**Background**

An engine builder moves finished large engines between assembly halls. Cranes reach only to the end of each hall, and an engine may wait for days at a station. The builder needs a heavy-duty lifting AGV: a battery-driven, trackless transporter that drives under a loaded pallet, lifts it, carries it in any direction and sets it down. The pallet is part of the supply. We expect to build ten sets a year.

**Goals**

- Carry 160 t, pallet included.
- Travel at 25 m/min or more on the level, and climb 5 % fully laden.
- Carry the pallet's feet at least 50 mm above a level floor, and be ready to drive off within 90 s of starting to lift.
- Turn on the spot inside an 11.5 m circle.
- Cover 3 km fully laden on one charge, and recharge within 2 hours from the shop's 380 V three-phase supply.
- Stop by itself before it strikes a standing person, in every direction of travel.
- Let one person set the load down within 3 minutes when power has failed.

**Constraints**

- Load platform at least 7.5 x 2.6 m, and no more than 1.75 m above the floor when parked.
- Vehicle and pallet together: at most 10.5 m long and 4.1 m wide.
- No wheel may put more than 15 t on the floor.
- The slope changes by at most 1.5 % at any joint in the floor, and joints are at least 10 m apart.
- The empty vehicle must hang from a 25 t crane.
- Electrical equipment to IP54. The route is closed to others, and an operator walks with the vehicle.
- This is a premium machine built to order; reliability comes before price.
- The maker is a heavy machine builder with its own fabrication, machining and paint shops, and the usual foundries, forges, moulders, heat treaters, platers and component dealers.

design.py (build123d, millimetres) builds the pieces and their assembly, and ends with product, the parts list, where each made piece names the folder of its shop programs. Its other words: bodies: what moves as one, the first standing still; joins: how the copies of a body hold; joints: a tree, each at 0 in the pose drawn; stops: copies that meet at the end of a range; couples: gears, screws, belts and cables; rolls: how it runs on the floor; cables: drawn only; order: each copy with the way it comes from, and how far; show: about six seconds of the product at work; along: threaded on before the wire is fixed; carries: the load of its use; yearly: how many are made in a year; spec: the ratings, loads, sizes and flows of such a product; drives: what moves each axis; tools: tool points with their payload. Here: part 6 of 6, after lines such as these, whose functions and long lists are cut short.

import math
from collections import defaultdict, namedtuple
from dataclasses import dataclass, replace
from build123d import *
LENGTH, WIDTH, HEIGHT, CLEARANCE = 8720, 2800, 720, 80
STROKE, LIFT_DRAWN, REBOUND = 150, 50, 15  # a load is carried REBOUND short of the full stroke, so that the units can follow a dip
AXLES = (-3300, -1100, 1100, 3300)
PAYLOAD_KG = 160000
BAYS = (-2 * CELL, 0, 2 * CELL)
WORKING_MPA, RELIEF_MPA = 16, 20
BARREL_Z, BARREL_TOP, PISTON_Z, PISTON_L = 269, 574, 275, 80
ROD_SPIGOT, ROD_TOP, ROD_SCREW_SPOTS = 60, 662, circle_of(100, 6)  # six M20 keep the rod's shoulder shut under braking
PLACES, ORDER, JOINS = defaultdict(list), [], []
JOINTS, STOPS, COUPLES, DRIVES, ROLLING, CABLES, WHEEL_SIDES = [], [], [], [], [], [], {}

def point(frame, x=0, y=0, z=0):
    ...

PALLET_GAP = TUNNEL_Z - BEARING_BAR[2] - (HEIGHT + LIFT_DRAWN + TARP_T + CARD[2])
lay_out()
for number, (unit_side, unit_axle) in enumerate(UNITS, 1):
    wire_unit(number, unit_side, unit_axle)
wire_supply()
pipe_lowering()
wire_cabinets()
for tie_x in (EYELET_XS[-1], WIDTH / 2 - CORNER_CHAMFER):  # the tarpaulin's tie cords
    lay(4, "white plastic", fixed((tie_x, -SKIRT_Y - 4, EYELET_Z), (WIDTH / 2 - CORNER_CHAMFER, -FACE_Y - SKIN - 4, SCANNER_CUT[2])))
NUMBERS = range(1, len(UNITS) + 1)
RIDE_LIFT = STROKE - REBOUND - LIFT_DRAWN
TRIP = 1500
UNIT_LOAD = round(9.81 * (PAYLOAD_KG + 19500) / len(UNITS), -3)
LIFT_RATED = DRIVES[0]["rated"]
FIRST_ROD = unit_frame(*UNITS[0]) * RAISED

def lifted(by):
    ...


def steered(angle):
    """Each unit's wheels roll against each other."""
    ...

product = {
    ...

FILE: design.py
    "tools": [{"on": "Bay deck-2", "at": [0, 0, HEIGHT + LIFT_DRAWN], "payload_kg": PAYLOAD_KG}],
    "carries": [{"on": [f"{deck} deck-{n}" for deck, count in (("Axle", len(AXLES)), ("Bay", len(BAYS))) for n in range(1, count + 1)], "newtons": 9.81 * PAYLOAD_KG}],
    # Rails
    #   307 V, 250 A: two batteries of 153.6 V in series, by 70 mm2 leads to the contactor box. The PLC holds the drives' sum to that current.
    #     The battery manager ends the charge by CAN at 326 V, 95 %. The batteries stay on the rail with the trailing cable too, and take the braking energy.
    #   380 V, 100 A: from the inlet to the charger's breaker; the charger feeds the contactor box by two 70 mm2 leads. The inlet's earth and the door before it go to a screw in the frame.
    #   307 V, fused outlets: 50 A to each unit's pair of servo drives (10 mm2), 40 A to the pump drive; 10 A to the converter, from ahead of the contactors.
    #   24 V, 60 A: from the converter by 16 mm2 to the fuse box. Its fused branches: 6 A to each unit by its bus cable (1.5 mm2), 4 A to the PLC,
    #     4 A to the safety controller, and 6 A past that one's terminals to the far cabinet.
    #     The valve coils of each unit get theirs through a path of the valve relay, by a two-core lead from the board's stop plug; the board reads it back.
    # Drivers and inputs
    #   16 wheel motors (18 A, 45 A peak) with brake and encoder: a servo drive each (45 A peak, 24 V brake output), by one hybrid drag-chain cable.
    #   Pump motor (27 A): pump drive. 16 lift valves (0.7 A): two pulsed transistors on each unit board, which meter each cylinder by its stroke sensor.
    #   8 spring valves (0.7 A): a third transistor on each unit board. Oil level switch: PLC, which stops the pump.
    #   Stroke and pressure sensors, rangefinders: analogue inputs of the unit boards. Swivel encoders: CAN, by the unit boards.
    #   Swivel limit switches: by a lead of their own to the limit inputs of a unit's second drive, and on to the first in their bus link.
    #   Bus cables: 24 V, CAN and two channels of safe torque off, from the fuse box through both drives to the unit board.
    #   4 stop buttons, 6 contact edges, 2 scanners, key switch, radio stop: safety controller, at the far end by the remote module.
    #   A stop takes the drives' torque off, opens both main contactors, lets the brakes fall, and drops the valve relay, which shuts all lift and spring valves.
    #   Screen, push buttons, lamps, sounders: PLC, at the far end by the remote module. Battery cells: battery manager. The charger feeds its own two fans.
    #   The operator drives by radio; the scanners' range data and the rangefinders centre the vehicle in the pallet. An aerial at each end serves receiver and PLC.
    #   Scanners and edges rise with the body, and a pallet's legs shade its flanks: laden, it goes sideways or turns only at creep, while the operator holds the handset's enabling key.
    # Oil: tank, strainer, dip tube, pump with its relief valve, manifold, raise valve, burst valve, down the rod; back by the lower valve, manifold and filter.
    #   A link hose joins the two cylinders of each corner, so the body stands on four points. Each valve block has a relief valve to the return.
    #   The accumulators are open only in lifting and in lengthwise travel; sideways, in a turn and at every stop the body stands on locked oil.
    #   The pressure sensors weigh the load, and the PLC refuses to travel with more than 13 t on a tyre.
    "cables": CABLES,
    "order": ORDER,
    "show": [
        {"move": lifted(PALLET_GAP), "seconds": 0.7},
        {"move": lifted(RIDE_LIFT), "seconds": 0.7},
        {"move": steered(90), "seconds": 1},
        {"move": steered(0), "seconds": 0.8},
        {"move": {"roll": TRIP}, "seconds": 1.8},
        {"move": lifted(PALLET_GAP), "seconds": 0.6},
        {"move": lifted(-LIFT_DRAWN), "seconds": 0.9},
    ],
    "spec": {
        "grams": 19.5e6 + 11.5e6,
        "volts": 307,
        "ip": 54,  # of each electric unit and each board's cover; bays and cabinets are drained and not sealed
        "loads": [{"in": "Cylinder barrel-1", "bar": 10 * RELIEF_MPA}],
        # From the burst valve to the room under the piston; the hoses before it are among the cables
        "flows": [{"of": "oil", "bar": 10 * RELIEF_MPA, "in": point(FIRST_ROD, z=ROD_TOP - 10), "out": point(FIRST_ROD, z=PISTON_Z - LIFT_DRAWN / 2), "bore": 8}],
        "work": [{"drive": f"lift {k}", "by": "fluid", "out": f"lift {k}", "travel": STROKE, "newtons": UNIT_LOAD, "rated": LIFT_RATED} for k in NUMBERS],
    },
}
